We sell farm machinery through dealers, and growers with wet or steep land ask for a machine that sprays without wheels.
We need a multi-rotor crop-spraying drone that our dealers can demonstrate, sell and repair.

1. It carries 40 litres of spray. It takes off at up to 103 kg, since a granule spreader will follow.
2. Without liquid but with its battery it weighs no more than 52 kg.
3. One battery gives 0.11 hours (6.6 minutes) of laden flight. Batteries are 52.2 V nominal, to suit our chargers, and one person swaps them by hand.
4. It sprays up to 16 litres a minute in all. The pilot can change the drop size in flight and see how much liquid is left.
5. If one motor stops with the tank full, it still lands under control.
6. The full tank stays in place at 2 g upward. The empty tank comes out for cleaning without tools, and it fills from a 60 mm nozzle.
7. Ready to fly, it fits a 3.4 m square. One person packs it down without tools for a load bay 1.3 m long, 1.0 m wide and 1.1 m high. It must refuse to start unless it is fully opened and locked.
8. It follows the ground and detects obstacles ahead and behind, by day and night.
9. It works in pesticide, fertiliser and dust, and is hosed down daily.
10. A dealer can replace a damaged motor, pump or rotor support with hand tools.
11. We expect to sell 40,000 a year. The maker is a metal-casting and plastics-moulding firm with its own assembly line. It does not lay up composites, and thick plastic sections come out of its moulds with voids.

# The design

**Lifting 103 kg inside a 3.4 m square**

At 103 kg the drone weighs 1,010 N, or about 250 N at each of four corners. Four single rotors of about 1.65 m would fit the square and give 8.6 m² of disc, the best hover of all. But when one stops, nothing balances its corner, and need 5 rules that out. Eight rotors spaced evenly round a circle could be 1.0 m at most, touching, for 6.3 m². That needs eight arms, eight hinges and eight latches beside a tank.

I choose four arms with an upper and a lower rotor on each, turning opposite ways. A rotor measures 1,374 mm, which gives 5.9 m² of disc and an aircraft about 3.08 m wide and 2.82 m long. The price is that each lower rotor works in the wake of the upper one.

I estimate 8 N m at 1,520 rpm for each rotor at full weight. The motor is a direct-drive outrunner of 48 rpm/V, so an ampere gives 0.2 N m. It bears 10 N m steadily and 17 N m at its 85 A peak. If one rotor stops, its partner needs about 16 N m at 2,150 rpm, just inside the peak.

The estimate is tight. The ideal inflow is √(1,010 / (2 × 1.2 × 5.9)) = 8.4 m/s, so even perfect rotors take 8.5 kW. My shaft power is 8 × 8 N m × 159 rad/s = 10.2 kW, which leaves little for blade drag.

With motor losses and the spray gear I allow 13.5 kW, or 259 A. Fourteen 30 Ah pouch cells in series give 52.2 V and 1,566 Wh. They deliver 8.6 C against a rating of 11.5 C.

Each pod leans 8 degrees about its arm. The sideways part of the thrust, 250 × sin 8° = 35 N, helps the drone to turn.

**Arms that fold past each other**

The arms are bought carbon tubes, 49.9 mm outside with a 2 mm wall. At the end of the root casting a rear arm carries 250 N × 0.598 m = 150 N m, or 43 MPa. Full thrust is about twice that.

If all four arms folded level, front and rear arms would collide beside the body. So the hinge axes are rolled 9 degrees: front arms fold down and rear arms fold up. The side beams also climb toward the tail. Folded, the pods stand roughly 340 mm apart in height.

A threaded collar could lock each arm, but spray residue would foul it and it could be left half tight. I use a lever and a link that pass their dead line by 7.5 mm and press the root against its forged fork. A sprung catch holds the lever. A sensor sees the link's knee only when it is past the dead line, and no rotor starts without that signal.

The pivot is a 10 mm steel sleeve. Lift puts 250 × 0.764 / 0.06 = 3.2 kN on each end. The weakest section is where the M6 thread hollows it: 50 mm², so 64 MPa in shear at take-off.

The frame is two die-cast members joined by two extruded 25 × 60 × 2 mm beams. At full thrust an arm lifts 535 N, 0.71 m from mid-beam. That is 380 N m on about 4,000 mm³ at the latch holes, or 95 MPa in 6061-T6.

**Weighing a tank that must not leave**

A float alone would report only "empty". I let the tank rest on three load cells, so the pilot sees what is left, with a float switch as well. Screwing the tank down would spoil the weighing and need tools. Instead, a spring bolt on each beam passes through an eye under the tank's shoulder with 1 mm of play, and bears only when the tank lifts. At 2 g a full tank of about 44 kg pulls 430 N on each bolt. Even loaded near its tip, 14 mm out, the 8 mm bolt sees about 125 MPa, and its 304 steel yields at about 205.

The tank is blow-moulded HDPE, 3 mm thick. Its pumps and flow meter are screwed to inserts in welded fittings, so no screw pierces the wall. The strainer is 79 mm wide at its narrowest, which admits the nozzle.

**From tank to droplet**

A pump with a shaft seal would sooner or later let pesticide into its motor. Each of my two pumps drives its impeller by magnets through a closed wall. At 9,000 rpm the vane tips run at 19 m/s, and ½ρv² gives about 1.8 bar. I count on 1.6 and expect the hoses to take 1.2.

Nozzles would have to be changed to alter the drop size. A spinning disc does it by speed. At 14,000 rpm a 68 mm disc flings 8 litres a minute with 0.133 kg/s × 0.034² × 1,466 = 0.23 N m, against the motor's 0.27.

The two discs hang under the rear pods, below the lower rotors, so that the downwash carries the spray. Their fixed 20 mm tubes pass through the motors' hollow shafts, which have a 22 mm bore. All eight motors share that shaft.

**Seeing, and leading current through a hinge**

One radar stands upright on the nose, and a second lies on its side under the rear crossbar. Cameras and lamps help at the front.

The battery plugs into the tail. A power board there feeds the rear arms, and two heavy leads inside each beam feed the front. In each arm the leads lie in a loose spiral that pays out as the arm folds. Two finned controllers sit beside each pod, in the downwash.

**Making 40,000 a year**

This means 320,000 motors and 640,000 blades, so nearly everything comes from a die or mould. Arm roots, motor mounts, motor bases and bells are die-cast A380, with only their seats and holes machined. Walls carry draft, and edges where tool halves shut on each other lean 3 degrees or more.

The blades are glass-filled nylon. Their roots are 14 mm thick and would have voids if they were solid, so three flutes and seven pockets core them from below. The nose and tail covers are PC-ABS. Legs are bent aluminium tube.

**Assembly and service**

The frame is bolted first, then legs, finished arms, boards and covers. The tank goes in with its bolts drawn back, and the battery slides down behind it last. To remove the tank, one takes out the battery, undoes one plug and two hose unions by hand, and draws the bolts. A motor comes off after its guards, propeller and cooling cover, once its three leads are undone in the controller. For a rear lower one the lance comes off first: the ear clamp on its hose is cut, to be replaced by a new one, the hose is pulled off the valve, and the leads to valve and atomizer are unplugged. Without plugs they would have to be cut, since they run through the motor's shaft. The plugs are 6 and 10 mm thick and go through the tube's 16 mm bore one by one, ahead of the hose. The thicker one and the 10 mm hose take 20 mm side by side, so the motor's 22 mm bore slips over both. An arm is changed whole, because its tube is bonded; its link pin is driven out with a punch.

**Check against the brief**

1. Payload: the tank is sized for 40 litres. Lift at 103 kg is to be tested, with little margin.
2. Mass: missed. My tally comes to about 57 kg. With 40 kg of liquid that is 97 kg, still under 103. I see no cheap way to shed 5 kg: will the buyer accept 57, plus the larger cells of point 3?
3. Flight time: missed, and to be tested. It takes 1,485 of 1,566 Wh, so there is almost no reserve. The 81 Wh left last 22 seconds, too short for a landing, so larger cells must be sized from that test, in a taller case, since this one is full. Voltage is met. Hand swapping isn't shown: the cells alone weigh 14 × 0.76 = 10.6 kg, and the larger pack must be weighed and tried by one person.
4. Spraying: flow and drop size are to be tested. The level reading is met in principle, but a full tank may bulge against its front guides and rub, which would falsify it. The guides must stand back by that bulge, to be measured.
5. One motor out: to be tested. The torque isn't shown to suffice: 16 of 17 N m leaves 6 per cent on an estimate. It is also above the steady 10, so the landing must be short, and how long the motor bears it must be measured first. The flight controller eases this and the opposite corner to 225 N, leaving 280 N to each of the others; the partner then needs 16 × 225 / 250 = 14.4 N m. When a lower rotor stops, the pods' lean adds 2 × (280 − 225) × sin 8° × 1.1 m = 17 N m of twist to the partner's own 14.4, and the test must show that the three whole pairs can cancel both by unequal speeds.
6. Tank: 2 g is met at the bolts; the eyes, their welds, the tank's wall and the latches' screws are to be tested. Removal and filling are met.
7. Size: open, met at 3.08 × 2.82 m. Folded, the body and pods take about 1.1 × 0.8 × 0.9 m. The front blades must point astern while the rear arms fold, and whether they then turn back inside the bay is to be tested. Folding takes no tools; whether one person can do it alone, lifting the rear arms as they fold, is to be tried. The start lock is missed in part: it has a sensor on each arm's link, but none for its catch. Each catch needs one, and its place beside the swinging hook and the way for its lead have to be worked out. Folded blades have no sensor either, so each rotor is first to turn slowly by itself and stop if it shakes the frame, since packed blades lie to one side; the model has no such step yet. The lock's program is to be tested.
8. Sensing: to be tested.
9. Chemicals and hosing: to be tested.
10. Repair: met for pumps, whole arms and all eight motors, the two rear lower ones thanks to the plugs inside their lances.
11. Volume and maker: met except for the blades, with the carbon tubes bought and the forged, extruded and turned pieces made outside. Beyond their flutes the blades are solid and up to about 7 mm thick; a moulding trial must show them free of voids, or the coring must run further out.

Two more weak spots are mine. The cells are glued together, so one cannot be changed alone. And how the battery's switches behave on a dead short at the plug must be settled in the pack's type test. A fuse in the pack must clear that short, yet carry the 400 A allowed in flight.

The model that follows doesn't have the larger cells and their case, the pack's fuse, the catches' sensors, the rotors' slow first turn or the guides set back from the tank; the fuse, cells, start lock and one-motor landing hold up its release.

design.py (build123d, millimetres) builds the pieces and their assembly, and ends with product, the parts list, where each made piece names the folder of its shop programs. Its other words: bodies: what moves as one, the first standing still; joins: how the copies of a body hold; joints: a tree, each at 0 in the pose drawn; stops: copies that meet at the end of a range; loops: pins that close a linkage; springs: their two ends; cables: drawn only; order: each copy with the way it comes from, and how far; show: about six seconds of the product at work; bends: pressed aside as the other moves; yearly: how many are made in a year; spec: the ratings, loads, sizes and flows of such a product; drives: what moves each axis; tools: tool points with their payload; balances: it walks, flies, swims or balances. Part 1 of 5:

FILE: design.py
"""Coaxial crop-spraying drone: 40 litres, eight rotors on four folding arms."""

from collections import defaultdict, namedtuple
from functools import cache
from math import acos, atan2, cos, degrees, dist, hypot, pi, radians, sin, sqrt, tan

from build123d import *


# ---------------------------------------------------------------- sizes

WALL = 2.5  # moulded shells
DRAFT = 1.0
CAST_DRAFT = 1.5
SHUT_OFF = 3  # the lean of an edge along which cavity and core shut on each other
COVE = WALL / 2  # radius in the inside corners of mouldings
PITCH = {3: 0.5, 4: 0.7, 5: 0.8, 6: 1.0, 8: 1.25, 10: 1.0, 12: 1.0, 16: 1.5, 18: 1.0, 108: 3.0}  # fine threads from M10 up
X, Y, Z = Vector(1, 0, 0), Vector(0, 1, 0), Vector(0, 0, 1)
SIDES = (1, -1)

# The two ends of the frame. Each member has +Y outward; its arms leave at heading, sink by droop, and fold about a pivot rolled by roll.
End = namedtuple("End", "name y z turn heading droop roll reach fold")
FRONT = End("Front", -305, 509, 180, 32, 0.5, 9, 729, 119)
REAR = End("Rear", 258, 625, 0, 34.5, 2, -9, 764, 122)
ENDS = (FRONT, REAR)
PIVOT_X, PIVOT_DROP = 228, 5

# Hinge and latch, about the pivot: X along the arm, +Y the latch side.
TUBE_D, TUBE_WALL, TUBE_Y, TUBE_START = 49.9, 2, 26, 72
SOCKET_BORE = 50
STOP_X, FORK_BACK, FORK_GAP, FORK_HALF, FORK_SEAT = -12, -21, 31, 42, 38
FORK_RELIEF_Y, FORK_CUTTER = 0.5, 19.05
FORK_SCREWS = [(y, z) for y in (22, 60) for z in (-19, 19)]
PIVOT_D, SPACER_T = 10, 2
HARNESS_X, HARNESS_Z, TIE_Y = 4, 10, 74
ROOT_HALF, ROOT_BLOCK, ROOT_END, ROOT_D, ROOT_BOLT_X = 30, 46, 166, 58, 138
LEVER_PIVOT, LINK_FOOT, LINK_KNEE = (32, 68), (54, 69.5), (127, 67)  # the knee lies 7.5 past the dead line
LINK_L = dist(LINK_FOOT, LINK_KNEE)
CATCH_PIVOT, KEEPER, CATCH_SPRING_X, CATCH_SWING = (157, 74), (157, 62), 140, 18  # the keeper pulls straight through the pivot
CATCH_SPRING = (5, 0.4, 13.5)  # outside, wire, free length
SPRING_PEG = (3.8, 1.8)  # one in each end of that spring
LOCK_SENSOR, LOCK_SENSOR_Y = (16, 8, 4.7), 55.2  # senses the link's knee, which comes within 1 of it only past the dead line
LEVER_RIM, LEVER_WEB, LEVER_BACK = 59, 78, 81
LATCH_GAP, LATCH_PIN, CATCH_PIN = 5.4, 6, 4

# Pod, about its centre: Z the motor axis, X outward.
POD_PITCH, POD_ROLL = 3.5, 8  # the roll about the arm gives yaw authority
DRUM_D, SEAT_Z, MOTOR_PCD = 100, 42, 122
DOWEL_D, DOWEL_L, DOWEL_PCD = 4, 10, 106  # two centre each motor
NECK_D, NECK_END, NECK_SEAT, NECK_BOLT_X, NECK_PORT_X = 56, -194, -128, -160, -112
GUARD = [(60.5, 74), (77, 52), (85, 26)]  # radius, height; the rim stands 2.7 clear of the motor's can
GUARD_SCREW_Z, GUARD_PAD = 34, 57
ESC_X, ESC_Y, ESC_L, ESC_W, ESC_H, ESC_SCREW = -140, 34, 108, 58, 14, 47
ESC_FINS, ESC_FIN_PITCH, ESC_FIN_H = 14, 6, 10
ESC_BOARD = (82, 50)
LINK_CAP, LINK_CAP_AT, LINK_CAP_FOOT = (14, 25), (18, -16.5, 13.6), 15  # two lie over each controller's small parts
PCB_T, BOARD_CORNER, BOARD_HOLE, VOLTS = 1.6, 2, 3.2, 52.2

# Motor, from its seat: a 100 x 33 outrunner on a hollow shaft
STATOR_D, STATOR_H, STATOR_Z, STATOR_BORE, SLOTS, MAGNETS = 100, 33, 22, 44, 36, 42
BEARING_BORE, BEARING_SPLIT, BEARING_D, BEARING_W, BEARING_Z = 25, 28.8, 37, 7, (7, 49)  # 6805
BEARING_SEAT, BEARING_JOURNAL = 36.98, 25.01  # N7 and k5
SHAFT_BORE, SHAFT_FOOT, CLIP_T, CLIP_GROOVE = 22, 3, 1.2, 23.9  # DIN 471, 25 mm
CAN_D, CAN_Z, SPIGOT_D = 109, (20, 59), 105
BELL_TOP, HUB_TOP, FAN_D, FAN_Z, FAN_VANES, FAN_SCREW_Y = 66, 80, 132, 73, 18, 46
BLADE_PIVOT, BLADE_EYE, BLADE_ROOT_T, WASHER_T, BLADE_FOLD = 30, 28, 14, 1, 90
BLADE_Z = HUB_TOP + WASHER_T + BLADE_ROOT_T / 2
SHOULDER_D, SHOULDER_SEAT = 11, 4  # the blade turns on the bolt's shoulder, which is tightened into a seat in the bell
BLADE_SPRING, BLADE_SPRING_ROOM = (11.2, 22.5, 0.6, 1.4), 1  # DIN 2093 C 22.5: bore, outside, thickness, free height; 330 N as fitted
BLADE_SPRING_Z = HUB_TOP + 2 * WASHER_T + BLADE_ROOT_T
CLAMP_Z, CLAMP_T, CLAMP_SCREW_Y, CLAMP_BORE = BLADE_SPRING_Z + BLADE_SPRING_ROOM, 5, 23, 25
# Blade stations from the pivot: x, leading edge, chord, thickness, pitch
BLADE = [(34, 13.5, 27, 12, 0, 0), (60, 17, 38, 9.6, 12, 0), (100, 25, 64, 6.2, 20, 0), (150, 30, 80, 6, 19, 0.5), (220, 29, 78, 5.8, 16, 2), (300, 26, 70, 5.6, 13.5, 4),
         (390, 22, 61, 5.2, 11.5, 8), (480, 18, 52, 4.4, 10, 13), (560, 13, 43, 3.6, 9, 18), (620, 8, 35, 3, 8, 22), (657, 0, 24, 2.4, 7.5, 25)]
ROTOR_ANGLES = {("Front", -1): (76, 142), ("Front", 1): (58, 147), ("Rear", -1): (65, 50), ("Rear", 1): (123, 22)}  # upper and lower, from +x

# Lance, from the foot of its tube: Z along the motor axis, -X toward the body.
LANCE_TUBE_D, LANCE_TUBE_WALL, LANCE_TUBE_TOP, LANCE_TUBE_L = 20, 2, -16, 164
LANCE_SPIGOT, LANCE_KEY_D, LANCE_KEY_Z = 19.96, 5, -27  # its ground end is bonded in a reamed boss and keyed by a set screw
LANCE_Z, LANCE_PEG_Z, LANCE_PEG_D, ATOMIZER_X, ATOMIZER_Z = -156, -10, 4, -100, -232
LANCE = [(0, 0, 13, 13), (-20, 0, 13, 13), (-44, -8, 27, 21), (-90, -35, 36, 25), (-146, -69, 33, 24), (-182, -94, 27, 25), (-196, ATOMIZER_X, 26, 26), (ATOMIZER_Z, ATOMIZER_X, 26, 26)]  # z, x, half length, half width
LANCE_SCREWS = [(9, -45), (-88, -146), (-109, -180)]
VALVE_AT, VALVE_LEAN, VALVE_D, VALVE_L = (-34, 0, -108), 24, 26, 44
ATOMIZER_D, ATOMIZER_L, DISC_D, DISC_Z = 36, 36, 68, -21
VALVE_PLUG, ATOMIZER_PLUG = (-7, 6.1, 6, 14), (10, 0, 10, 16)  # x, y, diameter and length of the leads' plugs, which must pass the lance's tube
FEED_X, FEED_Z, ELBOW, DISC_RIBS, DISC_TEETH = 33.5, -7.5, 7, 24, 48

# Frame.
MEMBER_RIM, MEMBER_WEB, MEMBER_HALF, MEMBER_X, MEMBER_WALL, MEMBER_END_WALL = -24, 54, 49, 213, 3, 8
SHELL_SCREW = (75, 20)
BEAM_X, BEAM_W, BEAM_H, BEAM_WALL, BEAM_GAP = 160, 25, 60, 2, 0.5
BEAM_RUN, BEAM_RISE = REAR.y - FRONT.y + 2 * MEMBER_RIM, REAR.z - FRONT.z
BEAM_L, BEAM_SLOPE = hypot(BEAM_RUN, BEAM_RISE), degrees(atan2(BEAM_RISE, BEAM_RUN))
EAR_L, EAR_T, EAR_HALF, EAR_CORNER, EAR_BREAK = 50, 7, (37.2, 36.2), 6, 0.4  # half its height at the root and at the tip
BEAM_SCREWS, BEAM_HOLE = [(v, w) for v in (11, 42) for w in (-18, 18)], 8.2  # from the beam's end; four M8 grip 340 N m by friction, and full thrust brings 240
HOLDER_X, HOLDER_REACH, HOLDER_SEAT, HOLDER_T = 195, 80, 26.5, 24
HOLDER_SCREWS = (-92, -68)
CELL_H, CELL_BALL, CELL_BALL_Z, CELL_SCREWS = 24, 8, 29, (-36, -50)

# Landing gear. The hoop's corners lie in its own leaning plane: along y, and up.
LEG_D, LEG_WALL, LEG_BEND, TRACK, LEG_LEAN = 28, 1.5, 62, 460, 6.6
HOOP = [(-307, 441), (-330, 0), (-192, 0), (-102, 112), (185, 112), (280, 0), (432, 0), (280, 555)]
LEG_SOCKET_D, LEG_SOCKET_L, LEG_RELIEF, LEG_BOLTS = 36, 44, 11, (12, 33)
BAR_D, BAR_WALL, BAR_HEIGHT, BAR_GAP, BAR_BOLT = 20, 1.5, {"Front": 273, "Rear": 235}, 18, 52
TEE_LEAN, TEE_SCREWS = 6.5, [(24, 22), (19, -24)]

# Tank, from its sump: Y up its parting, Z forward. A facet is a point, its bearing from +Y and its lean toward +Z; each has a mirror twin.
TANK_AT, TANK_TILT, TANK_WALL, TANK_EDGE, BELLY_X = (0, 72, 262), 14, 3, 14, 139
TANK_SHOULDER = [(214, 420, 0, 90, 1.5), (214, 420, 0, 90, -1.5), (0, 524, 0, 0, 3.5), (0, 524, 0, 0, -13), (0, 516, 141, 0, 26), (0, 412, 256, 0, 76), (45, 412, 256, 62, 62),
                 (208, 452, 138, 37, 28), (214, 490, 0, 45, 7), (214, 490, 0, 45, -6), (0, 370, 0, 180, 1.5), (0, 370, 0, 180, -10), (214, 384, 0, 135, 2), (214, 384, 0, 135, -8),
                 (0, 417, -137, 180, -76), (0, 461, -148, 0, -59), (175, 417, -137, 104, -43)]
TANK_BELLY = [(BELLY_X, 200, 0, 90, 1.5), (BELLY_X, 200, 0, 90, -1.5), (0, 225, -81, 180, -76), (0, 0, 0, 180, -35), (0, 0, 0, 180, TANK_TILT), (0, 25, 100, 180, 28), (0, 99, 239, 180, 72),
              (0, 226, 281, 0, 69), (135, 200, 215, 90, 42), (BELLY_X, 26, 0, 135, 13), (BELLY_X, 26, 0, 135, -26), (0, 425, 0, 0, 0)]
TANK_GROOVES = [[(0, 510, 0, 180, 6), (40, 510, 0, 120, 5), (0, 600, 0, 0, 0), (0, 0, 180, 0, 90), (0, 0, -250, 0, -90)],
                [(0, 300, -69, 0, 76), (38, 300, -69, 85, 20), (0, 620, 0, 0, 0), (0, -60, 0, 180, 0), (0, 300, -170, 180, -76)]]
FILLER_AT, FILLER_LEAN, FILLER_D, FILLER_L = (134, -62, 803), (4, 7), 104, 62
CAP_D, CAP_H, CAP_THREAD, CAP_THREAD_L, SPOUT_H, KNOB_D = 118, 24, 108, 14, 24, 62
PUMP_AT, PUMP_FLOOR = (0, 26, 228), 34  # the pumps' axis, and the tank's floor above it
PUMP_SCREWS = [(x, y) for x in (-24, 24) for y in (-24, 24)]
PUMP_FACE, PUMP_ROOM, PUMP_FLANGE, PUMP_BOLT, PUMP_COVER_L, PUMP_OUTLET = 84, 44, 58, 22, 67, (75, 15)  # the drive magnet runs 1.5 behind the wall
METER_AT, METER_SCREW_Z = (0, 66, 420), 42
BOSS_D, BOSS_H, INSERT_D, INSERT_L = 13, 12, 7, 10  # welded onto the tank, so that no screw passes through its wall
TAIL_D, TAIL_BEAD, TAIL_L, TAIL_THREAD, HOSE_CLAMP_W = 8, 9.2, 13, 10, 5  # tails for 8 mm hose; the clamp sits behind the bead
PUMP_TOP = PUMP_FLOOR - BOSS_H

# Tank latches: abreast of the full tank's centre of mass, a spring bolt on each beam shoots through an eye under the tank's shoulder
TANK_LATCH_Y, TANK_LATCH_W, TANK_LATCH_L, TANK_LATCH_WALL, TANK_LATCH_SCREWS = -42, 14, 36, 3, (-18, 18)
TANK_BOLT_D, TANK_BOLT_STEM, TANK_BOLT_STROKE, TANK_BOLT_KNOB = 8, 5, 16, (18, 16)
TANK_EYE, TANK_EYE_TIP, TANK_EYE_WALL = (90, 30, 12), 22, 3  # along the tank, down from it, along the bolt
TANK_LIFT, TANK_SHIFT, TANK_EYE_GAP = 1, 3, 5  # the eye is clear under the bolt, fore and aft of it, and of the beam, so that the load cells alone carry the tank

# Nose and tail, about their members.
NOSE_EDGE, NOSE_SEAM, NOSE_NOTCH, RADAR_Y, RADAR_Z = 7, 136, 88, 66, 102
COWL_EAVE, KNUCKLE_Y = 58, 132.5
COWL_GATE = (146.2, -71, COWL_EAVE)  # on the free rear edge, beside the tank
COWL = [(0, 69, 88, 0, 79), (0, 134, 66, 0, 60), (150, 0, 100, 72, 38), (178, 62, 0, 74, 3), (189, 15, 54, 115, 14)]
BELLY = [(178, 62, 0, 74, -4), (153, 134, -48, 72, -36), (0, 134, -84, 0, -88), (0, 20, -88, 180, -50), (152, 75, -52, 100, -25)]
FACE = [(0, 173, 22, 0, -6), (0, 173, 22, 0, 8), (66, 173, 22, 12, 0), (74, 171.3, -4, 14, -10), (0, 165, -58, 0, -40), (144, 156, 0, 52, 0)]
FACE_SCOOPS = [[(0, 173, 30, 180, 13), (66, 173, 0, 148, 7)], [(0, 158, -42, 180, 22), (62, 160, -50, 140, 19)]]  # the sunk panel, and the arch over the stereo bar
NOSE_HOOD = [(196, 88, 0, 68, 4), (0, 128, 0, 0, 6), (0, 40, 0, 180, 0)]
LAMP_AT, LAMP_PITCH = (105, 24), 32
EYE_AT, EYE_LEAN, EYE_HOOD_D, PANEL_X, SEAM = (63, 124, 82), 30, 29, 83, (0.8, 0.5)  # the seams of the radar's panel are grooves
ANTENNA_AT, COVER_SCREW = (108, 50), (145, 26)
HUB_BOARD, HUB_T, HUB_Y, HUB_POSTS = (268, 80), 2.4, 94, [(x, z) for x in (-112, -56, 0, 56, 112) for z in (-34, 34)]
MODULE, MODULE_PITCH, MODULE_SCREW, MODULE_BOARD, MODULE_BOARD_SCREW = (70, 52, 14), 73, 30, (48, 44), 17
RADAR_D, RADAR_BASE_H, DOME_H, RADAR_PCD = 118, 22, 118, 92
REAR_RADAR_X, REAR_RADAR_DROP = 64, 76
DECK = [(0, 20, 78, 0, 88), (186, 0, 51, 90, 4), (0, -23, 51, 180, 3), (0, 55, 51, 0, 3), (186, 30, 51, 52, 4), (180, 0, 72, 90, 50)]
DECK_Z, RTK_AT, RTK_Z = 51, (154, 8), 84
TAIL = [(142, 56, 0, 90, 3), (0, 0, 132, 0, 90), (0, 88, 56, 0, 4), (0, -79, 56, 180, 3), (142, 66, 56, 45, 4), (142, -34, 56, 128, 4), (0, 62, 132, 0, 45), (0, -30, 132, 180, 62), (112, 0, 132, 90, 45)]  # Z rearward, Y up
TAIL_SCOOPS = [[(0, -34, 132, 180, -83), (72, 0, 132, 95, -40)], [(0, 38, 124, 180, -42), (66, 38, 124, 115, -25)], [(0, 77, 56, 180, -4), (66, 77, 56, 122, -3)]]  # a channel over its top
TAIL_RIM, TAIL_SCREWS, TAIL_POST_Y = 56, [(x, z) for x in (-124, 124) for z in (-34, 39)], 84
POWER_BOARD, POWER_T, POWER_Y, POWER_POSTS = (220, 76), 2.4, 68, [(x, z) for x in (-60, 60) for z in (-31, 31)]

# Battery, from the middle of its foot.
BATTERY_AT, BATTERY = (0, 170, 402), (290, 110, 290)
BATTERY_SCREWS = [(135.1, z) for z in (40, 120, 200, 264)]
TONGUE_X, TONGUE_Z, LID_H = 154.7, 150, 26
RAIL_X, RUNNER_X, BUMPER_T = 149, 155, 2  # the bumpers pass the rails with 2 to spare, and the runners hold the tongues within 0.3
POUCH, POUCHES, CUSHION_T, END_PLATE_T = (16, 100, 218), 14, 2, 2.28  # the cushions between the cells take up 9 per cent of swelling
POUCH_PITCH = POUCH[0] + CUSHION_T
STACK_X = (POUCHES * POUCH_PITCH + CUSHION_T) / 2
DUCT, DUCT_X, DUCT_Z, DUCT_WALL, DUCT_FIN, DUCT_WAYS = (78, 26), 81, 252.5, 2, 1.8, 8  # heat sinks that the air passes through, sealed into both shells
PLUG_Y, PLUG_SCREW = 92, 46
LINK_UNIT, LINK_UNIT_FOOT = (80, 44, 18), 3  # on the front member, where the rear one has the battery's plug
TANK_SOCKET_Y, TANK_SOCKET_SCREW, TANK_SOCKET_H, TANK_PLUG_L = 16, 23, 22, 42

# ---------------------------------------------------------------- features

# kind: "drill" (depth to the point), "flat" (flat bottom), "ream", "dowel" (blind and reamed), "tap" (through) or "blind" (tapped, drilled on past the thread)
Bore = namedtuple("Bore", "at along d depth kind sink", defaults=("drill", 0))


def point(place, *at):
    return (place * Pos(*at)).position


def way(place, along):
    return point(place, Vector(along)) - place.position


def facing(at, along, across=None):
    """The place at a point whose Z runs along a direction."""
    return Plane(Vector(at), x_dir=across, z_dir=Vector(along)).location


def polar(radius, count, start=0):
    return [(radius * cos(radians(start + 360 * k / count)), radius * sin(radians(start + 360 * k / count))) for k in range(count)]


def outline(corners):
    """A polygon; a third number rounds that corner."""
    with BuildSketch() as sketch:
        area = sum(a[0] * b[1] - b[0] * a[1] for a, b in zip(corners, [*corners[1:], corners[0]]))
        Polygon(*[tuple(c[:2]) for c in (corners if area > 0 else corners[::-1])], align=None)
        for x, y, radius in (c for c in corners if len(c) > 2 and c[2]):
            fillet(sketch.vertices().sort_by_distance((x, y, 0))[0], radius)
    return sketch.face()


def oblong(x0, x1, y0, y1, radius=0):
    return outline([(x0, y0, radius), (x1, y0, radius), (x1, y1, radius), (x0, y1, radius)])


def panel(length, width, radius=0):
    return oblong(-length / 2, length / 2, -width / 2, width / 2, radius)


def both_ways(half):
    """Corners above the X axis, and their mirror images."""
    return [*half, *[(c[0], -c[1], *c[2:]) for c in half[::-1]]]


def lobes(circles):
    """The taut outline round circles (x, y, r), listed anticlockwise."""
    tangents = []
    for a, b in zip(circles, [*circles[1:], circles[0]]):
        turn = atan2(b[1] - a[1], b[0] - a[0]) - acos((a[2] - b[2]) / dist(a[:2], b[:2]))
        tangents.append([Vector(c[0] + c[2] * cos(turn), c[1] + c[2] * sin(turn)) for c in (a, b)])
    with BuildSketch() as sketch:
        with BuildLine():
            for (a, b), (c, _) in zip(tangents, [*tangents[1:], tangents[0]]):
                Line(a, b)
                if (c - b).length > 1e-6:
                    TangentArc(b, c, tangent=b - a)
        make_face()
    return sketch.face()


def drafted(face, height, plane=Plane.XY, draft=DRAFT, edge=0):
    """An extrusion that narrows away from its plane, with a rounded far edge."""
    with BuildPart() as prism:
        extrude(face, amount=abs(height), dir=Z)
        if draft:
            add(prism.solid().draft([f for f in prism.faces() if abs(f.normal_at().Z) < 0.5], Plane.XY, draft), mode=Mode.REPLACE)
        if edge:
            fillet(prism.faces().sort_by(Axis.Z)[-1].edges(), edge)
        if height < 0:
            mirror(about=Plane.XY, mode=Mode.REPLACE)
    return plane * prism.part


def pad(face, height, plane=Plane.XY, draft=DRAFT, edge=0, both=False):
    add([drafted(face, s * height, plane, draft, edge) for s in SIDES[: 1 + both]])


def pocket(face, depth, plane=Plane.XY, draft=DRAFT, edge=0):
    add(drafted(face, depth, plane, draft, edge), mode=Mode.SUBTRACT)


def spun(profile, place=Location()):
    """A profile of (radius, z) corners, revolved about Z."""
    with BuildPart() as solid:
        revolve(Plane.XZ * outline(profile), Axis.Z)
    return place * solid.part


def turned(profile, place=Location(), mode=Mode.ADD):
    add(spun(profile, place), mode=mode)


def ring(bore, outside, z0, z1, place=Location(), mode=Mode.ADD):
    turned([(bore / 2, z0), (outside / 2, z0), (outside / 2, z1), (bore / 2, z1)], place, mode)


def cone(at, along, d, length, draft=DRAFT):
    return spun([(0, 0), (d / 2, 0), (d / 2 - length * tan(radians(draft)), length), (0, length)], facing(at, along))


def boss(at, along, d, length, draft=DRAFT):
    add(cone(at, along, d, length, draft))


def cored(at, along, d, length, draft=DRAFT):
    add(cone(at, along, d, length, draft), mode=Mode.SUBTRACT)


def slab(x0, x1, y0, y1, z0, z1):
    return Solid.make_box(abs(x1 - x0), abs(y1 - y0), abs(z1 - z0), Plane((min(x0, x1), min(y0, y1), min(z0, z1))))


def trim(*limits):
    add(slab(*limits), mode=Mode.SUBTRACT)


def gate_pad(*limits):
    """A small flat where the gate is clipped off."""
    add(slab(*limits))


def inside_corners(part, where=lambda at: True):
    """The edges at which two faces meet in a notch; where picks them by their middle."""
    normals = defaultdict(list)
    for face in part.faces():
        for edge in face.edges():
            normals[edge].append(face.normal_at(edge @ 0.5))
    steep = [(edge, pair[0] - pair[-1]) for edge, pair in normals.items() if pair[0].get_angle(pair[-1]) > 20 and where(edge @ 0.5)]
    return [edge for edge, across in steep if part.is_inside(edge @ 0.5 + 0.05 * across)]


def level(z):
    return Plane.XY.offset(z)


def upright(y):
    """The XZ plane at y; its normal is -Y."""
    return Plane.XZ.offset(-y)


def drill_depth(hole):
    """How deep the drill's point goes."""
    return hole.depth + {"blind": 2 * PITCH.get(hole.d, 0) + 0.3 * hole.d, "tap": 0, "ream": 0}.get(hole.kind, 0)


def drill(holes):
    tools = []
    for hole in holes:
        r, deep = hole.d / 2, drill_depth(hole)
        mouth = [(0, 0), (hole.sink / 2, 0), (r, hole.sink / 2 - r)] if hole.sink else [(0, 0), (r, 0)]
        if hole.kind == "blind":
            core = r - PITCH[hole.d] / 2
            foot = [(r, hole.depth), (core, hole.depth), (core, deep - 0.6 * core), (0, deep)]
        else:
            foot = [(r, deep - 0.6 * r * (hole.kind in ("drill", "dowel"))), (0, deep)]
        tools.append(spun(mouth + foot, facing(hole.at, hole.along)))
    add(tools, mode=Mode.SUBTRACT)


def moved(place, holes):
    return [h._replace(at=point(place, Vector(h.at)), along=way(place, h.along)) for h in holes]


def facet(row, side=1):
    x, y, z, bearing, lean = row
    b, e = radians(bearing), radians(lean)
    return Plane((side * x, y, z), z_dir=(side * cos(e) * sin(b), cos(e) * cos(b), sin(e)))


def hewn(planes, inset=0, edge=0):
    """What lies behind all the planes, by inset; edge is the radius of its edges at inset 0."""
    with BuildPart() as block:
        Box(1600, 1600, 1600)
        for plane in planes:
            split(bisect_by=plane.offset(-max(edge, inset) if edge else -inset), keep=Keep.BOTTOM)
        if edge > max(inset, 0):
            offset(amount=edge - inset, kind=Kind.ARC)
    return block.part


def faceted(rows, inset=0, edge=0):
    return hewn([facet(row, s) for row in rows for s in SIDES[: 1 + bool(row[3] % 180)]], inset, edge)


def hit(plane, start, along):
    """Where a line meets a plane."""
    start = Vector(start)
    return start + along * ((plane.origin - start).dot(plane.z_dir) / along.dot(plane.z_dir))


def board(size, holes=(), thickness=PCB_T):
    with BuildPart() as pcb:
        extrude(panel(*size, BOARD_CORNER), amount=thickness)
        for x, y in holes:
            cored((x, y, 0), Z, BOARD_HOLE, thickness, 0)
    return pcb.part


# ---------------------------------------------------------------- standard parts

SOCKET_HEADS = {3: (5.5, 2.5), 4: (7, 3), 5: (8.5, 4), 6: (10, 5)}
BUTTON_HEADS = {3: (5.7, 2), 4: (7.6, 2.5), 5: (9.5, 3), 6: (10.5, 4), 8: (14, 5)}


def hex_socket(across, top, depth):
    with BuildSketch(level(top)) as key:
        RegularPolygon(across / 2, 6, major_radius=False)
    extrude(key.sketch, amount=-depth, mode=Mode.SUBTRACT)


def shank(d, length):
    return [(0, -length), (0.38 * d, -length), (d / 2, 0.12 * d - length)]


def make_socket_screw(d, length):
    head, key = SOCKET_HEADS[d]
    with BuildPart() as screw:
        turned([*shank(d, length), (d / 2, 0), (head / 2, 0), (head / 2, 0.9 * d), (0.45 * head, d), (0, d)])
        hex_socket(key, d, 0.55 * d)
    return screw.part


def make_button_screw(d, length):
    head, key = BUTTON_HEADS[d]
    with BuildPart() as screw:
        turned([*shank(d, length), (d / 2, 0), (head / 2, 0), (head / 2, 0.08 * d), (0.45 * head, 0.22 * d), (0.23 * head, 0.55 * d), (0, 0.55 * d)])
        hex_socket(key, 0.55 * d, 0.33 * d)
    return screw.part


def make_countersunk_screw(d, length):
    with BuildPart() as screw:
        turned([*shank(d, length), (d / 2, -0.62 * d), (1.12 * d, 0), (0, 0)])
        hex_socket(BUTTON_HEADS[d][1], 0, 0.44 * d)
    return screw.part


def make_tapping_screw(d, length):
    with BuildPart() as screw:
        turned([(0, -length), (0.1 * d, -length), (d / 2, 0.8 * d - length), (d / 2, 0), (0.95 * d, 0), (0.95 * d, 0.48 * d), (0.62 * d, 0.83 * d), (0, 0.83 * d)])
        for a, b in ((0.45 * d, 0.1 * d), (0.1 * d, 0.45 * d)):
            trim(-a, a, -b, b, 0.4 * d, d)
    return screw.part


def make_set_screw(d, length):
    with BuildPart() as screw:
        turned([*shank(d, length), (d / 2, -0.12 * d), (0.38 * d, 0), (0, 0)])
        hex_socket(d / 2, 0, 0.6 * d)
    return screw.part


def make_dowel(d, length):
    with BuildPart() as dowel:
        turned(both_ways([(0, length / 2), (d / 2 - 0.2, length / 2), (d / 2, length / 2 - 0.6)]))
    return dowel.part


def make_nut(d, across, height, collar=0):
    with BuildPart() as nut:
        with BuildSketch():
            RegularPolygon(across / 2, 6, major_radius=False)
            Circle(d / 2, mode=Mode.SUBTRACT)
        extrude(amount=height)
        if collar:
            turned([(d / 2, height), (0.47 * across, height), (0.4 * across, height + collar), (d / 2, height + collar)])
    return nut.part


def make_washer(bore, outside, thickness):
    with BuildPart() as washer:
        ring(bore, outside, 0, thickness)
    return washer.part


def hose_tail(z):
    """The profile of a beaded tail, from its foot at z round to its bore."""
    bead = z + HOSE_CLAMP_W + 2
    return [(TAIL_D / 2, z), (TAIL_D / 2, bead), (TAIL_BEAD / 2, bead), (TAIL_D / 2 - 0.4, z + TAIL_L), (3, z + TAIL_L)]


def make_o_ring(bore, cord):
    with BuildPart() as seal:
        Torus((bore + cord) / 2, cord / 2)
    return seal.part


# ---------------------------------------------------------------- where the main groups stand


def member_place(end):
    return Pos(0, end.y, end.z) * Rot(0, 0, end.turn)


def hinge_place(end, side):
    """An arm's pivot on its member. The arm at -X lies upside down, so that all four share their pieces."""
    flip = 180 * (side < 0)
    drop = PIVOT_DROP if end.roll > 0 else -PIVOT_DROP
    return Pos(side * PIVOT_X, 0, -drop) * Rot(0, 0, flip + side * end.heading) * Rot(0, end.droop, 0) * Rot(flip + side * end.roll, 0, 0)


def tube_twist(end, side):
    return -side * (POD_ROLL + end.roll) - 180 * (side < 0)


def tip_place(end, side):
    """The pod's centre seen from the pivot, X along the tube and Z upward."""
    return Pos(end.reach, TUBE_Y, 0) * Rot(tube_twist(end, side), 0, 0)


NECK = Rot(0, POD_PITCH, 0)  # the tube's axes seen from the pod


# ---------------------------------------------------------------- hinge and latch

FORK_HOLES = [
    *[Bore((x, y, s * FORK_HALF), -s * Z, 17, FORK_HALF - FORK_SEAT, "flat") for x, y in ((0, 0), LEVER_PIVOT) for s in SIDES],
    *[Bore((x, y, FORK_SEAT), -Z, PIVOT_D, 2 * FORK_SEAT, "ream", 11) for x, y in ((0, 0), LEVER_PIVOT)],
    *[Bore((STOP_X, y, z), -X, 6.6, 13, "drill", 13.5) for y, z in FORK_SCREWS],
    *[Bore((STOP_X, TIE_Y, s * HARNESS_Z), -X, 5, 13) for s in SIDES],
]


def fork_forging():
    with BuildPart() as fork:
        extrude(lobes([(FORK_BACK, -13.2, 0), (0, 0, 12), (*LEVER_PIVOT, 10.5), (FORK_BACK, 81.4, 0)]), amount=FORK_HALF, both=True)
        cheeks = both_ways([(FORK_BACK, FORK_HALF), (44, FORK_SEAT + 0.5), (44, FORK_GAP - 0.6), (STOP_X + 1, FORK_GAP - 3.6, 4)])
        extrude(Plane.XZ * outline(cheeks), amount=90, both=True, mode=Mode.INTERSECT)
    return fork.part


def make_hinge_fork():
    with BuildPart() as fork:
        add(fork_forging())
        trim(STOP_X, 50, -20, 90, -FORK_GAP, FORK_GAP)
        relief = FORK_RELIEF_Y + FORK_CUTTER / 2  # room for the folded root
        notch = outline([(-30, -FORK_GAP), (relief, -FORK_GAP, FORK_CUTTER / 2), (relief, FORK_GAP, FORK_CUTTER / 2), (-30, FORK_GAP)])
        pocket(notch, -30, Plane.YZ, 0)
        drill(FORK_HOLES)
    return fork.part


ROOT_HOLES = [
    Bore((ROOT_END, TUBE_Y, 0), -X, SOCKET_BORE, ROOT_END - TUBE_START, "flat"),
    *[Bore((0, 0, s * FORK_GAP), -s * Z, 21, SPACER_T, "flat") for s in SIDES],
    Bore((0, 0, FORK_GAP - SPACER_T), -Z, PIVOT_D, 2 * (FORK_GAP - SPACER_T), "ream", 11),
    Bore((*LINK_FOOT, 13), -Z, LATCH_PIN, 26, "ream"),
    Bore((*KEEPER, 11), -Z, CATCH_PIN, 22, "ream"),
    Bore((ROOT_BOLT_X, TUBE_Y, 31), -Z, 5.2, 66),
]


def root_pocket():
    """The harness comes in from the latch side. The edges of the open end lean, where the die shuts."""
    depth, mouth = 47, upright(57)
    room = drafted(oblong(STOP_X - 5, ROOT_BLOCK - 4, -24.5, 24.5, 4), depth, mouth, edge=2)
    return room + drafted(oblong(STOP_X - 10, STOP_X + 3.5, -26.3, 26.3), depth, mouth, SHUT_OFF)


def pivot_core(side):
    return cone((0, 0, side * FORK_GAP), -side * Z, 9, FORK_GAP, CAST_DRAFT)


def root_socket():
    bore = [(0, 38), (22, 38), (22.5, TUBE_START + 0.5), (23.3, TUBE_START + 1), (24.6, ROOT_END - 1.2), (25.8, ROOT_END), (0, ROOT_END)]
    return spun(bore, facing((0, TUBE_Y, 0), X, Y))


def root_casting():
    r, axis = ROOT_D / 2, facing((0, TUBE_Y, 0), X, Y)
    with BuildPart() as root:
        extrude(outline([(STOP_X, -11.5, 11.5), (ROOT_BLOCK, -11.5, 3), (ROOT_BLOCK + 1, TUBE_Y), (ROOT_BLOCK, 56, 2), (STOP_X + 0.8, 56), (STOP_X, TUBE_Y), (STOP_X + 0.5, 0.5)]), amount=ROOT_HALF, both=True)
        extrude(Plane.YZ * outline(both_ways([(-12, ROOT_HALF - 0.7), (TUBE_Y, ROOT_HALF), (57, ROOT_HALF - 0.6)])), amount=60, both=True, mode=Mode.INTERSECT)
        turned([(0, 43), (r, 43), (r, 60), (r + 1.5, 62), (r + 1.5, 72), (r, 74), (r - 0.5, 149), (r + 2, 151), (r + 2, ROOT_END - 1), (r + 1, ROOT_END), (0, ROOT_END)], axis)
        add(root_pocket(), mode=Mode.SUBTRACT)
        for x0, x1 in ((10, 25), (28, 43)):
            for z0, z1 in ((-25, -10), (-7, 7), (10, 25)):
                pocket(oblong(x0, x1, z0, z1, 2), -18, upright(-12), 2.5, 1)
        for z in (-8.5, 8.5):
            gusset = extrude(level(z) * outline([(ROOT_BLOCK - 1, -11), (ROOT_BLOCK + 26, -2), (ROOT_BLOCK + 26, 2), (ROOT_BLOCK - 1, 2)]), amount=2, both=True, mode=Mode.PRIVATE)
            add(gusset & drafted(Pos(ROOT_BLOCK, z) * panel(60, 3.5), 14, upright(2), 2))
        for (x, y), radius, wide in ((LINK_FOOT, 7.5, 6), (KEEPER, 4.5, 4)):
            side_view = extrude(lobes([(x - radius - 1.5, 50, 0), (x + radius + 1.5, 50, 0), (x, y, radius)]), amount=14, both=True, mode=Mode.PRIVATE)
            for s in SIDES:
                add(side_view & drafted(oblong(x - 15, x + 15, s * (LATCH_GAP - 0.2), s * (LATCH_GAP + wide + 0.4)), -30, upright(50)))
        for s in SIDES:
            boss((ROOT_BOLT_X, TUBE_Y, s * 31), -s * Z, 11, 6, -10)
        pad(Pos(LINK_KNEE[0], 0) * panel(LOCK_SENSOR[0] + 1, LOCK_SENSOR[1] + 1, 1), -2, upright(LOCK_SENSOR_Y - 2), 5)
        gate_pad(151.3, 164.7, TUBE_Y - 3, TUBE_Y, r + 1, r + 2.2)
        add(root_socket(), mode=Mode.SUBTRACT)
        for s in SIDES:
            add(pivot_core(s), mode=Mode.SUBTRACT)
    return root.part


def make_arm_root():
    with BuildPart() as root:
        add(root_casting())
        drill(ROOT_HOLES)
    return root.part


def make_arm_tube(end, side):
    """Roll-wrapped carbon tube, drawn about the pivot's X axis."""
    with BuildPart() as tube:
        ring(TUBE_D - 2 * TUBE_WALL, TUBE_D, TUBE_START, end.reach + NECK_SEAT, facing((0, 0, 0), X, Y))
        cross = [Bore((0, 0, 30), -Z, 5.2, 64)]
        drill(moved(Pos(ROOT_BOLT_X, 0, 0), cross) + moved(Pos(end.reach + NECK_BOLT_X, 0, 0) * Rot(tube_twist(end, side), 0, 0), cross))
    return tube.part


SLEEVE_PROFILE = [(0, -2 * FORK_SEAT), (4.5, -2 * FORK_SEAT), (4.98, 1 - 2 * FORK_SEAT), (4.98, 0), (8, 0), (8, 2.6), (7, 3.6), (0, 3.6)]
SLEEVE_HOLES = [Bore((0, 0, -2 * FORK_SEAT), Z, 6, 13, "blind")]
SLEEVE_KEY, SLEEVE_KEY_DEPTH = 5, 3


def make_pivot_sleeve():
    with BuildPart() as sleeve:
        turned(SLEEVE_PROFILE)
        hex_socket(SLEEVE_KEY, SLEEVE_PROFILE[-1][1], SLEEVE_KEY_DEPTH)
        drill(SLEEVE_HOLES)
    return sleeve.part


LEVER_HOLES = [Bore((*LEVER_PIVOT, 31), -Z, PIVOT_D, 62, "ream"), Bore((*LINK_KNEE, 12), -Z, LATCH_PIN, 24, "ream"), Bore((*CATCH_PIVOT, 12), -Z, CATCH_PIN, 24, "ream")]
LEVER_WEB_X, LEVER_BRIDGE_X = (64, 148), (164, 171)  # off its keeper, the catch rests against the bridge
LEVER_SIDE = [(22.5, LEVER_RIM), (LEVER_BRIDGE_X[1] + 1.3, LEVER_RIM), (LEVER_BRIDGE_X[1], LEVER_BACK + 1, 3), (60, LEVER_BACK + 1), (23.4, 77, 9)]


def lever_hollows():
    """The channel for the link and the catch, and the room over the keeper's lugs."""
    inside = outline(both_ways([(5, 25.4), (50, 25.4, 10), (102, LATCH_GAP + 0.3, 22), (180, LATCH_GAP + 0.3)]))
    keeper = outline([(146, LEVER_RIM), (152, KEEPER[1] + 4.6), (200, KEEPER[1] + 4.6), (200, LEVER_RIM)])
    webs = [slab(*span, LEVER_WEB, 90, -40, 40) for span in (LEVER_WEB_X, (LEVER_BRIDGE_X[0], 190))]
    return drafted(inside, -25, upright(LEVER_RIM)) - webs, extrude(keeper, amount=60, both=True, mode=Mode.PRIVATE)


def lever_casting():
    with BuildPart() as lever:
        pad(outline(both_ways([(15, 30.6), (52, 30.6, 12), (104, 10.6, 20), (178, 10.6)])), LEVER_RIM - LEVER_BACK, upright(LEVER_RIM), edge=2)
        for hollow in lever_hollows():
            add(hollow, mode=Mode.SUBTRACT)
        extrude(outline(LEVER_SIDE), amount=40, both=True, mode=Mode.INTERSECT)
        boss((CATCH_SPRING_X, LEVER_WEB, 0), -Y, *SPRING_PEG, 5)
    return lever.part


def make_latch_lever():
    with BuildPart() as lever:
        add(lever_casting())
        drill(LEVER_HOLES)
    return lever.part


EYE_L, STUD_HEX, STUD_END = 25, 9, 16  # an M6 and an M5 end: a turn of the stud sets the latch by 0.2


def eye_holes(d):
    return [Bore((0, 0, 5), -Z, LATCH_PIN + 0.03, 10, "ream"), Bore((EYE_L, 0, 0), -X, d, 13, "blind")]


def eye_forging():
    with BuildPart() as eye:
        boss((0, 0, 0), X, 9.4, EYE_L, 0)
        for s in SIDES:
            split(bisect_by=facet((EYE_L, 0, 0, 90, 5 * s)), keep=Keep.BOTTOM)
        turned([(0, -5), (5.6, -5, 1.5), (6.2, 0), (5.6, 5, 1.5), (0, 5)], Rot(0, 0, 90))
    return eye.part


def make_link_eye(d):
    with BuildPart() as eye:
        add(eye_forging())
        drill(eye_holes(d))
    return eye.part


def make_link_stud():
    with BuildPart() as stud:
        with BuildSketch():
            RegularPolygon(4, 6, major_radius=False)
        extrude(amount=STUD_HEX / 2, both=True)
        for along, d in ((-Z, 6), (Z, 5)):
            turned([*shank(d, STUD_HEX / 2 + STUD_END), (d / 2, 0), (0, 0)], facing((0, 0, 0), -along))
    return stud.part


def make_knurled_pin(d, length):
    r, knurl = d / 2, d / 2 + 0.04
    with BuildPart() as pin:
        turned([(0, 0), (r - 0.4, 0), (r, 0.8), (r, length - 4.5), (knurl, length - 4), (knurl, length), (0, length)])
    return pin.part


CATCH_HOLES = [Bore((*CATCH_PIVOT, 5), -Z, CATCH_PIN + 0.2, 13)]
CATCH_SEAT_Y = 68
CATCH_OUTLINE = [(136, 64, 1), (149.5, 64, 1.5), (150.5, 57.6, 1), (155, 57.6), (158.5, 59.3), (158.5, 60), (154.7, 60), (154.7, 66, 1), (163, 71, 3), (184, 71, 2), (186, 78, 2),
                 (170, 77, 10), (152, 80, 3), (150.5, 74.8), (146, 74.4), (145, CATCH_SEAT_Y, 0.8), (136, CATCH_SEAT_Y, 0.8)]


def catch_casting():
    with BuildPart() as catch:
        pad(outline(CATCH_OUTLINE), 5, draft=2, both=True)
        boss((CATCH_SPRING_X, CATCH_SEAT_Y - 0.2, 0), Y, SPRING_PEG[0], SPRING_PEG[1] + 0.2, 5)
        for s in SIDES:
            cored((150.6, 69.2, s * 5), -s * Z, 5, 3.5, 4)
            cored((*CATCH_PIVOT, s * 5), -s * Z, 3.6, 5, 3)
    return catch.part


def make_safety_catch():
    with BuildPart() as catch:
        add(catch_casting())
        drill(CATCH_HOLES)
    return catch.part


def make_lock_sensor():
    with BuildPart() as sensor:
        pad(panel(*LOCK_SENSOR[:2], 0.5), LOCK_SENSOR[2], draft=0, edge=0.4)
    return sensor.part


def make_harness_sleeve():
    with BuildPart() as sleeve:
        ribs = [(r, 4 * k + z) for k in range(7) for r, z in ((12.5, 0), (14, 1), (14, 2.4), (12.5, 3.4))]
        turned([(11.5, 0), *ribs, (11.5, ribs[-1][1])])
    return sleeve.part


def make_cable_tie():
    """Its fir-tree stem is pushed into the fork's back."""
    with BuildPart() as tie:
        ring(27.6, 30, -2.4, 2.4)
        add(slab(STOP_X - HARNESS_X, -14.2, -4, 4, -3, 3))
        boss((STOP_X - HARNESS_X, 0, 0), -X, 5.08, 7, 0)
    return tie.part


# ---------------------------------------------------------------- pod

MOTOR_SCREWS, MOTOR_DOWELS = polar(MOTOR_PCD / 2, 4, 45), polar(DOWEL_PCD / 2, 2, 45)
POD = NECK.inverse()  # the mount is drawn square to its neck, and its motor seats lean
MOUNT_HOLES = [
    Bore((NECK_END, 0, 0), X, SOCKET_BORE, NECK_SEAT - NECK_END, "flat"),
    Bore((NECK_BOLT_X, 0, 31), -Z, 5.2, 66),
    *[Bore((NECK_PORT_X, s * NECK_D / 2, 0), -s * Y, 24, 13, "flat") for s in SIDES],
    *[Bore((ESC_X + a * ESC_SCREW, s * (ESC_Y - 2), 0), -s * Y, 4, 11, "tap") for a in SIDES for s in SIDES],
    *moved(POD, [Bore((x, y, s * SEAT_Z), -s * Z, 5, 12, "blind") for x, y in MOTOR_SCREWS for s in SIDES]),
    *moved(POD, [Bore((0, s * (GUARD_PAD + 1.5), a * GUARD_SCREW_Z), -s * Y, 15, 1.5, "flat") for a in SIDES for s in SIDES]),
    *moved(POD, [Bore((0, s * GUARD_PAD, a * GUARD_SCREW_Z), -s * Y, 4, 13, "tap") for a in SIDES for s in SIDES]),
    *moved(POD, [Bore((x, s * y, s * SEAT_Z), -s * Z, DOWEL_D - 0.02, DOWEL_L - 2, "dowel") for x, y in MOTOR_DOWELS for s in SIDES]),
    *moved(POD, [Bore((0, 0, -SEAT_Z), Z, LANCE_TUBE_D, SEAT_Z + LANCE_TUBE_TOP + 1, "ream")]),
    *moved(POD, [Bore((DRUM_D / 2 + 2, 0, LANCE_KEY_Z), -X, 10, 11), Bore((LANCE_TUBE_D / 2 + 5.5, 0, LANCE_KEY_Z), -X, LANCE_KEY_D, 7, "tap")]),
]
LANCE_BOSS_X = point(POD, 0, 0, (LANCE_TUBE_TOP - SEAT_Z) / 2).X


def mount_room():
    r, floor = DRUM_D / 2, Plane(POD * Pos(0, 0, 3 - SEAT_Z))
    return split(cone((0, 0, 50), -Z, 2 * r - 6.2, 100), floor, mode=Mode.PRIVATE) - cone((LANCE_BOSS_X, 0, LANCE_TUBE_TOP), -Z, LANCE_TUBE_D + 9, 32, -2)


def mount_socket():
    bore = [(0, 30), (22, 30), (23.2, 0.5 - NECK_SEAT), (23.7, 1 - NECK_SEAT), (24.6, -NECK_END - 1.2), (25.8, -NECK_END), (0, -NECK_END)]
    return spun(bore, facing((0, 0, 0), -X, Z))

def mount_casting():
    n, high = NECK_D / 2, SEAT_Z + 6
    with BuildPart() as mount:
        turned([(0, high), (DRUM_D / 2 - 0.8, high), (DRUM_D / 2, 0), (DRUM_D / 2 - 0.8, -high), (0, -high)], Rot(0, 0, 20))
        for s in SIDES:
            shift = Pos(point(POD, 0, 0, s * 35).X, 0)
            for turn in (45, 135):
                pad(shift * Rot(0, 0, turn) * panel(MOTOR_PCD, 4.6), s * high)
            for x, y in MOTOR_SCREWS:
                boss(point(shift, x, y), s * Z, 9.8, high, 0.6)
            for x, y in MOTOR_DOWELS:
                boss(point(shift, x, s * y), s * Z, 8.6, high, 0.6)
            pad(shift * panel(8.4, 2 * GUARD_PAD + 2, 2), s * (SEAT_Z - 2), draft=0.6)
        for s in SIDES:
            split(bisect_by=Plane(POD * facing((0, 0, s * SEAT_Z), -s * Z)))
        turned([(0, 30), (n - 1.5, 30), (n, -NECK_SEAT - 4), (n, -NECK_END), (0, -NECK_END)], facing((0, 0, 0), -X, Z))
        for s in SIDES:
            boss((NECK_BOLT_X, 0, s * 31), -s * Z, 11, 7, -10)
            for a in SIDES:
                boss((ESC_X + a * ESC_SCREW, s * (ESC_Y - 2), 0), -s * Y, 8.6, 8, 0)
        gate_pad(DRUM_D / 2 - 2.5, DRUM_D / 2 + 0.2, -12.2, 12.2, -3, 0)
        add(mount_room(), mode=Mode.SUBTRACT)
        add(mount_socket(), mode=Mode.SUBTRACT)
        cored((LANCE_BOSS_X, 0, LANCE_TUBE_TOP), -Z, LANCE_TUBE_D - 2.4, 32, 2)
        for x, y in polar(30, 6):
            cored((x, y, 7 - SEAT_Z), -Z, 22, 11, 3)
    return mount.part


def make_motor_mount():
    with BuildPart() as mount:
        add(mount_casting())
        drill(MOUNT_HOLES)
    return mount.part


def guard_body(inset, past=0):
    """The whole barrel, with its snout toward the controllers on the +Y side only."""
    (r0, z0), (r1, z1), (r2, z2) = GUARD
    half = [(0, z0 + past), (r0 - 1.3 * inset - 0.86 * past, z0 + past), (r1 - inset, z1 - 0.5 * inset, 30), (r2 - inset, z2, 30)]
    with BuildPart() as body:
        turned(both_ways(half), Rot(0, 0, -90))
        add(NECK * drafted(oblong(ESC_X + ESC_L / 2 - 20, -30, inset - 31.5, 31.5 - inset, 7), inset - 50, upright(-2), edge=6 - inset))
    return body.part


def guard_limits():
    """Its seam, its two rims and the end of its snout; they lean where the mould shuts"""
    snout = Plane(NECK * facing((ESC_X + ESC_L / 2 + 0.5, 0, 0), (-1, tan(radians(SHUT_OFF)), 0)))
    return hewn([upright(0.1), snout, *(facet((0, 0, s * GUARD[0][1], 0, s * (90 - SHUT_OFF))) for s in SIDES)])


GUARD_WELLS = [((0, GUARD_PAD, s * GUARD_SCREW_Z), Y) for s in SIDES]


@cache
def make_pod_guard(side):
    with BuildPart() as guard:
        add(guard_body(0, 1) & guard_limits())
        add(guard_body(WALL, 1) - [cone(*well, 13, 40, -DRAFT) for well in GUARD_WELLS], mode=Mode.SUBTRACT)
        for at, along in GUARD_WELLS:
            cored(Vector(at) + along * WALL, along, 8.6, 40, -DRAFT)
            cored(at, along, 4.5, WALL, 0)
        if side < 0:
            mirror(about=Plane.XZ, mode=Mode.REPLACE)
    return guard.part


def saddle_notches():
    """For the neck, and for the phase leads."""
    return cone((-90, 0, -ESC_Y), X, NECK_D + 0.2, 180, 0), drafted(oblong(48, 60, -25.3, 25.3), 18.5, level(-21), SHUT_OFF)


def make_controller_saddle():
    with BuildPart() as saddle:
        pad(panel(ESC_L, ESC_W + 2.8, 4), 21, level(-21), edge=1.5)
        pocket(panel(ESC_L - 4, ESC_W - 1.2, 2), 19, level(-21))
        for notch in saddle_notches():
            add(notch, mode=Mode.SUBTRACT)
        pocket(oblong(-34, 40, -24, 24, 2), -2, draft=0)  # leads to the board
        for s in SIDES:
            cored((s * ESC_SCREW, 0, 0), -Z, 4.5, 2, 0)
    return saddle.part


def light_window():
    """Lets the board's lamp shine into the light guide."""
    return drafted(oblong(-ESC_L / 2, 5 - ESC_L / 2, 7.5, 15), 9.5, draft=4)


def make_controller_case():
    with BuildPart() as case:
        pad(panel(ESC_L - 2, ESC_W, 5), ESC_H, draft=CAST_DRAFT, edge=2)
        pocket(panel(ESC_L - 6.5, ESC_W - 4.5, 3), ESC_H - WALL, draft=3, edge=1)
        for k in range(ESC_FINS):
            pad(Pos((k - (ESC_FINS - 1) / 2) * ESC_FIN_PITCH, 0) * panel(2.6, ESC_W - 6), ESC_FIN_H, level(ESC_H), 3)
        for s in SIDES:
            pad(oblong(s * (ESC_SCREW - 5), s * (ESC_L / 2 - 2), -5.5, 5.5, 2), WALL - ESC_H, level(ESC_H - WALL), 3)
            cored((s * ESC_SCREW, 0, 0), Z, 5.4, ESC_H, 2)
            cored((s * ESC_SCREW, 0, ESC_H), -Z, 8.4, WALL, 4)
        add(light_window(), mode=Mode.SUBTRACT)
    return case.part


def make_link_capacitor():
    """With its leads bent down to the board."""
    d, length = LINK_CAP
    with BuildPart() as capacitor:
        turned(both_ways([(0, length / 2), (d / 2, length / 2, 1)]), facing((0, 0, 0), X))
        for s in SIDES:
            lead = [(length / 2, 0.5), (LINK_CAP_FOOT + 0.5, 0.5, 1.5), (LINK_CAP_FOOT + 0.5, PCB_T - LINK_CAP_AT[2]), (LINK_CAP_FOOT - 0.5, PCB_T - LINK_CAP_AT[2]), (LINK_CAP_FOOT - 0.5, -0.5, 0.5), (length / 2, -0.5)]
            extrude(Rot(0, 0, 90 - 90 * s) * (Plane.XZ * outline(lead)), amount=0.5, both=True)
    return capacitor.part


def make_arm_light():
    """Light guide on the controller's inner end, drawn from its seat."""
    with BuildPart() as lens:
        pad(panel(11, 34, 3), 6, edge=1.5)
        for k in (-1, 0, 1):
            pad(Pos(0, 8 * k) * panel(6, 6, 1), 0.6, level(6), 10)
        pocket(panel(7.4, 30.4, 1.5), 4.2)
        boss((1, 11, 4.4), -Z, 2.8, 22, 0.5)  # a light pipe, mitred over the board's lamp
        split(bisect_by=Plane((1, 0, -15), z_dir=(1, 0, 1)), keep=Keep.TOP)
    return lens.part


# ---------------------------------------------------------------- motor and propeller

BASE_TOP = BEARING_Z[1] + BEARING_W
BASE_FOOT, BASE_COLLAR, BASE_WAIST = 6, 49, 32
STATOR_GLUE, SPIGOT_GLUE = 0.04, 0.06  # play for the retaining compound
BASE_HOLES = [Bore((x, y, 0), Z, DOWEL_D + 0.03, BASE_FOOT, "ream") for x, y in MOTOR_DOWELS]
BEARING_SPACER = (25.2, 28, BEARING_Z[1] - BEARING_Z[0] - BEARING_W)  # between the inner rings, so that no press force passes through the balls


def base_casting():
    r, stock = BEARING_D / 2, 0.5
    with BuildPart() as base:
        turned([(43, 0), (50, 0), (49.8, BASE_FOOT - 1, 1), (43.3, BASE_FOOT - 1, 1)])
        for turn in (45, 135):
            pad(Rot(0, 0, turn) * lobes([(-MOTOR_PCD / 2, 0, 6), (MOTOR_PCD / 2, 0, 6)]), BASE_FOOT, draft=3)
        turned([(0, 0), (BASE_COLLAR / 2 + 0.5, 0), (BASE_COLLAR / 2, STATOR_Z + stock), (STATOR_BORE / 2 + 1, STATOR_Z + stock), (STATOR_BORE / 2 + 0.4, BASE_TOP), (0, BASE_TOP)])
        gate_pad(-50.2, -49, -3.2, 3.2, 0, 2.8)
        lower, upper = BEARING_Z[0] + BEARING_W - stock, BEARING_Z[1] + stock
        turned([(0, 0), (r + 2, 0), (r + 1.6, BEARING_Z[0] - 2), (r - 0.4, BEARING_Z[0]), (r - 0.8, lower), (r - 1.2, lower), (r - 1.8, BASE_WAIST), (r - 1.2, upper), (r - 0.8, upper), (r - 0.4, BASE_TOP), (0, BASE_TOP)], mode=Mode.SUBTRACT)
        for x, y in MOTOR_SCREWS:
            cored((x, y, BASE_FOOT), -Z, 6, BASE_FOOT, 3)
    return base.part


def make_motor_base():
    r, s = BEARING_SEAT / 2, (STATOR_BORE - STATOR_GLUE) / 2
    with BuildPart() as base:
        add(base_casting())
        turned([(s - 0.5, BASE_TOP), (s, BASE_TOP - 0.5), (s, STATOR_Z), (30, STATOR_Z), (30, BASE_TOP)], mode=Mode.SUBTRACT)
        turned([(0, BEARING_Z[1]), (r, BEARING_Z[1]), (r, BASE_TOP - 0.4), (r + 0.4, BASE_TOP), (0, BASE_TOP)], mode=Mode.SUBTRACT)
        cored((0, 0, 0), Z, BEARING_SEAT, BEARING_Z[0] + BEARING_W, 0)
        drill(BASE_HOLES)
    return base.part


def make_stator():
    with BuildPart() as stator:
        with BuildSketch():
            Circle(36)
            Circle(32, mode=Mode.SUBTRACT)
            Circle(STATOR_BORE / 2 + 2.5)
            with PolarLocations(28, 6):
                Rectangle(10, 4)
            Circle(STATOR_BORE / 2, mode=Mode.SUBTRACT)
            with PolarLocations(STATOR_D / 2 - 7.55, SLOTS):
                Rectangle(15, 3.4)
        extrude(amount=STATOR_H)
        with BuildSketch(level(-3)):  # coils
            with PolarLocations(42.5, SLOTS):
                Rectangle(11, 6)
        extrude(amount=STATOR_H + 6)
    return stator.part


def make_magnet_ring():
    with BuildPart() as rotor:
        ring(SPIGOT_D, CAN_D, *CAN_Z)
        with BuildSketch(level(STATOR_Z)):
            with PolarLocations(STATOR_D / 2 + 1.7, MAGNETS):
                Rectangle(2.4, 6)
        extrude(amount=STATOR_H - 0.5)
    return rotor.part


BELL_POSTS = [(s * BLADE_PIVOT, 0, 18) for s in SIDES] + [(0, s * CLAMP_SCREW_Y, 11.4) for s in SIDES]
BELL_HOLES = [
    *[Bore((s * BLADE_PIVOT, 0, HUB_TOP), -Z, SHOULDER_D, SHOULDER_SEAT, "flat") for s in SIDES],
    *[Bore((s * BLADE_PIVOT, 0, HUB_TOP - SHOULDER_SEAT), -Z, 8, 14, "tap") for s in SIDES],
    *[Bore((0, s * CLAMP_SCREW_Y, HUB_TOP), -Z, 5, 18, "tap") for s in SIDES],
    *[Bore((0, s * FAN_SCREW_Y, FAN_Z), -Z, 3, 11, "tap") for s in SIDES],
]
SPIGOT_Z, BELL_UNDER = BASE_TOP + 0.2, BELL_TOP - 3.5


def bell_casting():
    r, under = BEARING_BORE / 2, BELL_UNDER
    with BuildPart() as bell:
        turned([(r - 0.4, BASE_TOP - 0.5), (14.2, BASE_TOP - 0.5), (14.4, BASE_TOP + 1), (17, BASE_TOP + 3), (17.3, under, 1), (49.6, under, 1.5), (50.1, SPIGOT_Z), (SPIGOT_D / 2 + 0.4, SPIGOT_Z),
                (SPIGOT_D / 2 + 0.6, CAN_Z[1] - 0.5), (CAN_D / 2, CAN_Z[1] - 0.5), (CAN_D / 2 - 0.3, BELL_TOP, 2), (18.2, BELL_TOP), (17.6, HUB_TOP), (r - 1.2, HUB_TOP)], Rot(0, 0, 45))
        for x, y, d in BELL_POSTS:
            boss((x, y, HUB_TOP), -Z, d, HUB_TOP - BELL_TOP + 1, -2)
        for s in SIDES:
            pad(oblong(s * 14, s * 24, -3, 3), HUB_TOP - BELL_TOP, level(BELL_TOP - 1), 2)
            boss((0, s * FAN_SCREW_Y, FAN_Z), -Z, 7, FAN_Z - BELL_TOP + 1, -3)
            cored((s * BLADE_PIVOT, 0, HUB_TOP), -Z, 6.4, HUB_TOP - under, 2)
            cored((0, s * CLAMP_SCREW_Y, HUB_TOP), -Z, 3.9, HUB_TOP - under, CAST_DRAFT)
        for x, y in polar(36, 4, 47):
            cored((x, y, BELL_TOP), -Z, 21, 4, 4)  # cooling air
    return bell.part


def make_rotor_bell():
    r, s = BEARING_BORE / 2, (SPIGOT_D - SPIGOT_GLUE) / 2
    with BuildPart() as bell:
        add(bell_casting())
        turned([(0, 50), (18, 50), (18, BASE_TOP), (r + 0.3, BASE_TOP), (r, BASE_TOP + 0.3), (r, HUB_TOP), (0, HUB_TOP)], mode=Mode.SUBTRACT)
        turned([(s - 0.5, SPIGOT_Z), (s, SPIGOT_Z + 0.5), (s, CAN_Z[1]), (60, CAN_Z[1]), (60, SPIGOT_Z)], mode=Mode.SUBTRACT)
        drill(BELL_HOLES)
    return bell.part


SHAFT_PRESS, SHAFT_HEAD_D, SHAFT_TOP = 25.05, 29, HUB_TOP + 2


def make_rotor_shaft():
    r, groove = BEARING_JOURNAL / 2, BEARING_Z[0] - CLIP_T - 0.1
    with BuildPart() as shaft:
        turned([(SHAFT_BORE / 2, SHAFT_FOOT), (r - 0.5, SHAFT_FOOT), (r, SHAFT_FOOT + 1), (r, BASE_TOP + 0.5), (SHAFT_PRESS / 2, BASE_TOP + 1.5), (SHAFT_PRESS / 2, HUB_TOP),
                (SHAFT_HEAD_D / 2, HUB_TOP), (SHAFT_HEAD_D / 2, SHAFT_TOP), (SHAFT_BORE / 2, SHAFT_TOP)])
        ring(CLIP_GROOVE, 30, groove, BEARING_Z[0], mode=Mode.SUBTRACT)
    return shaft.part
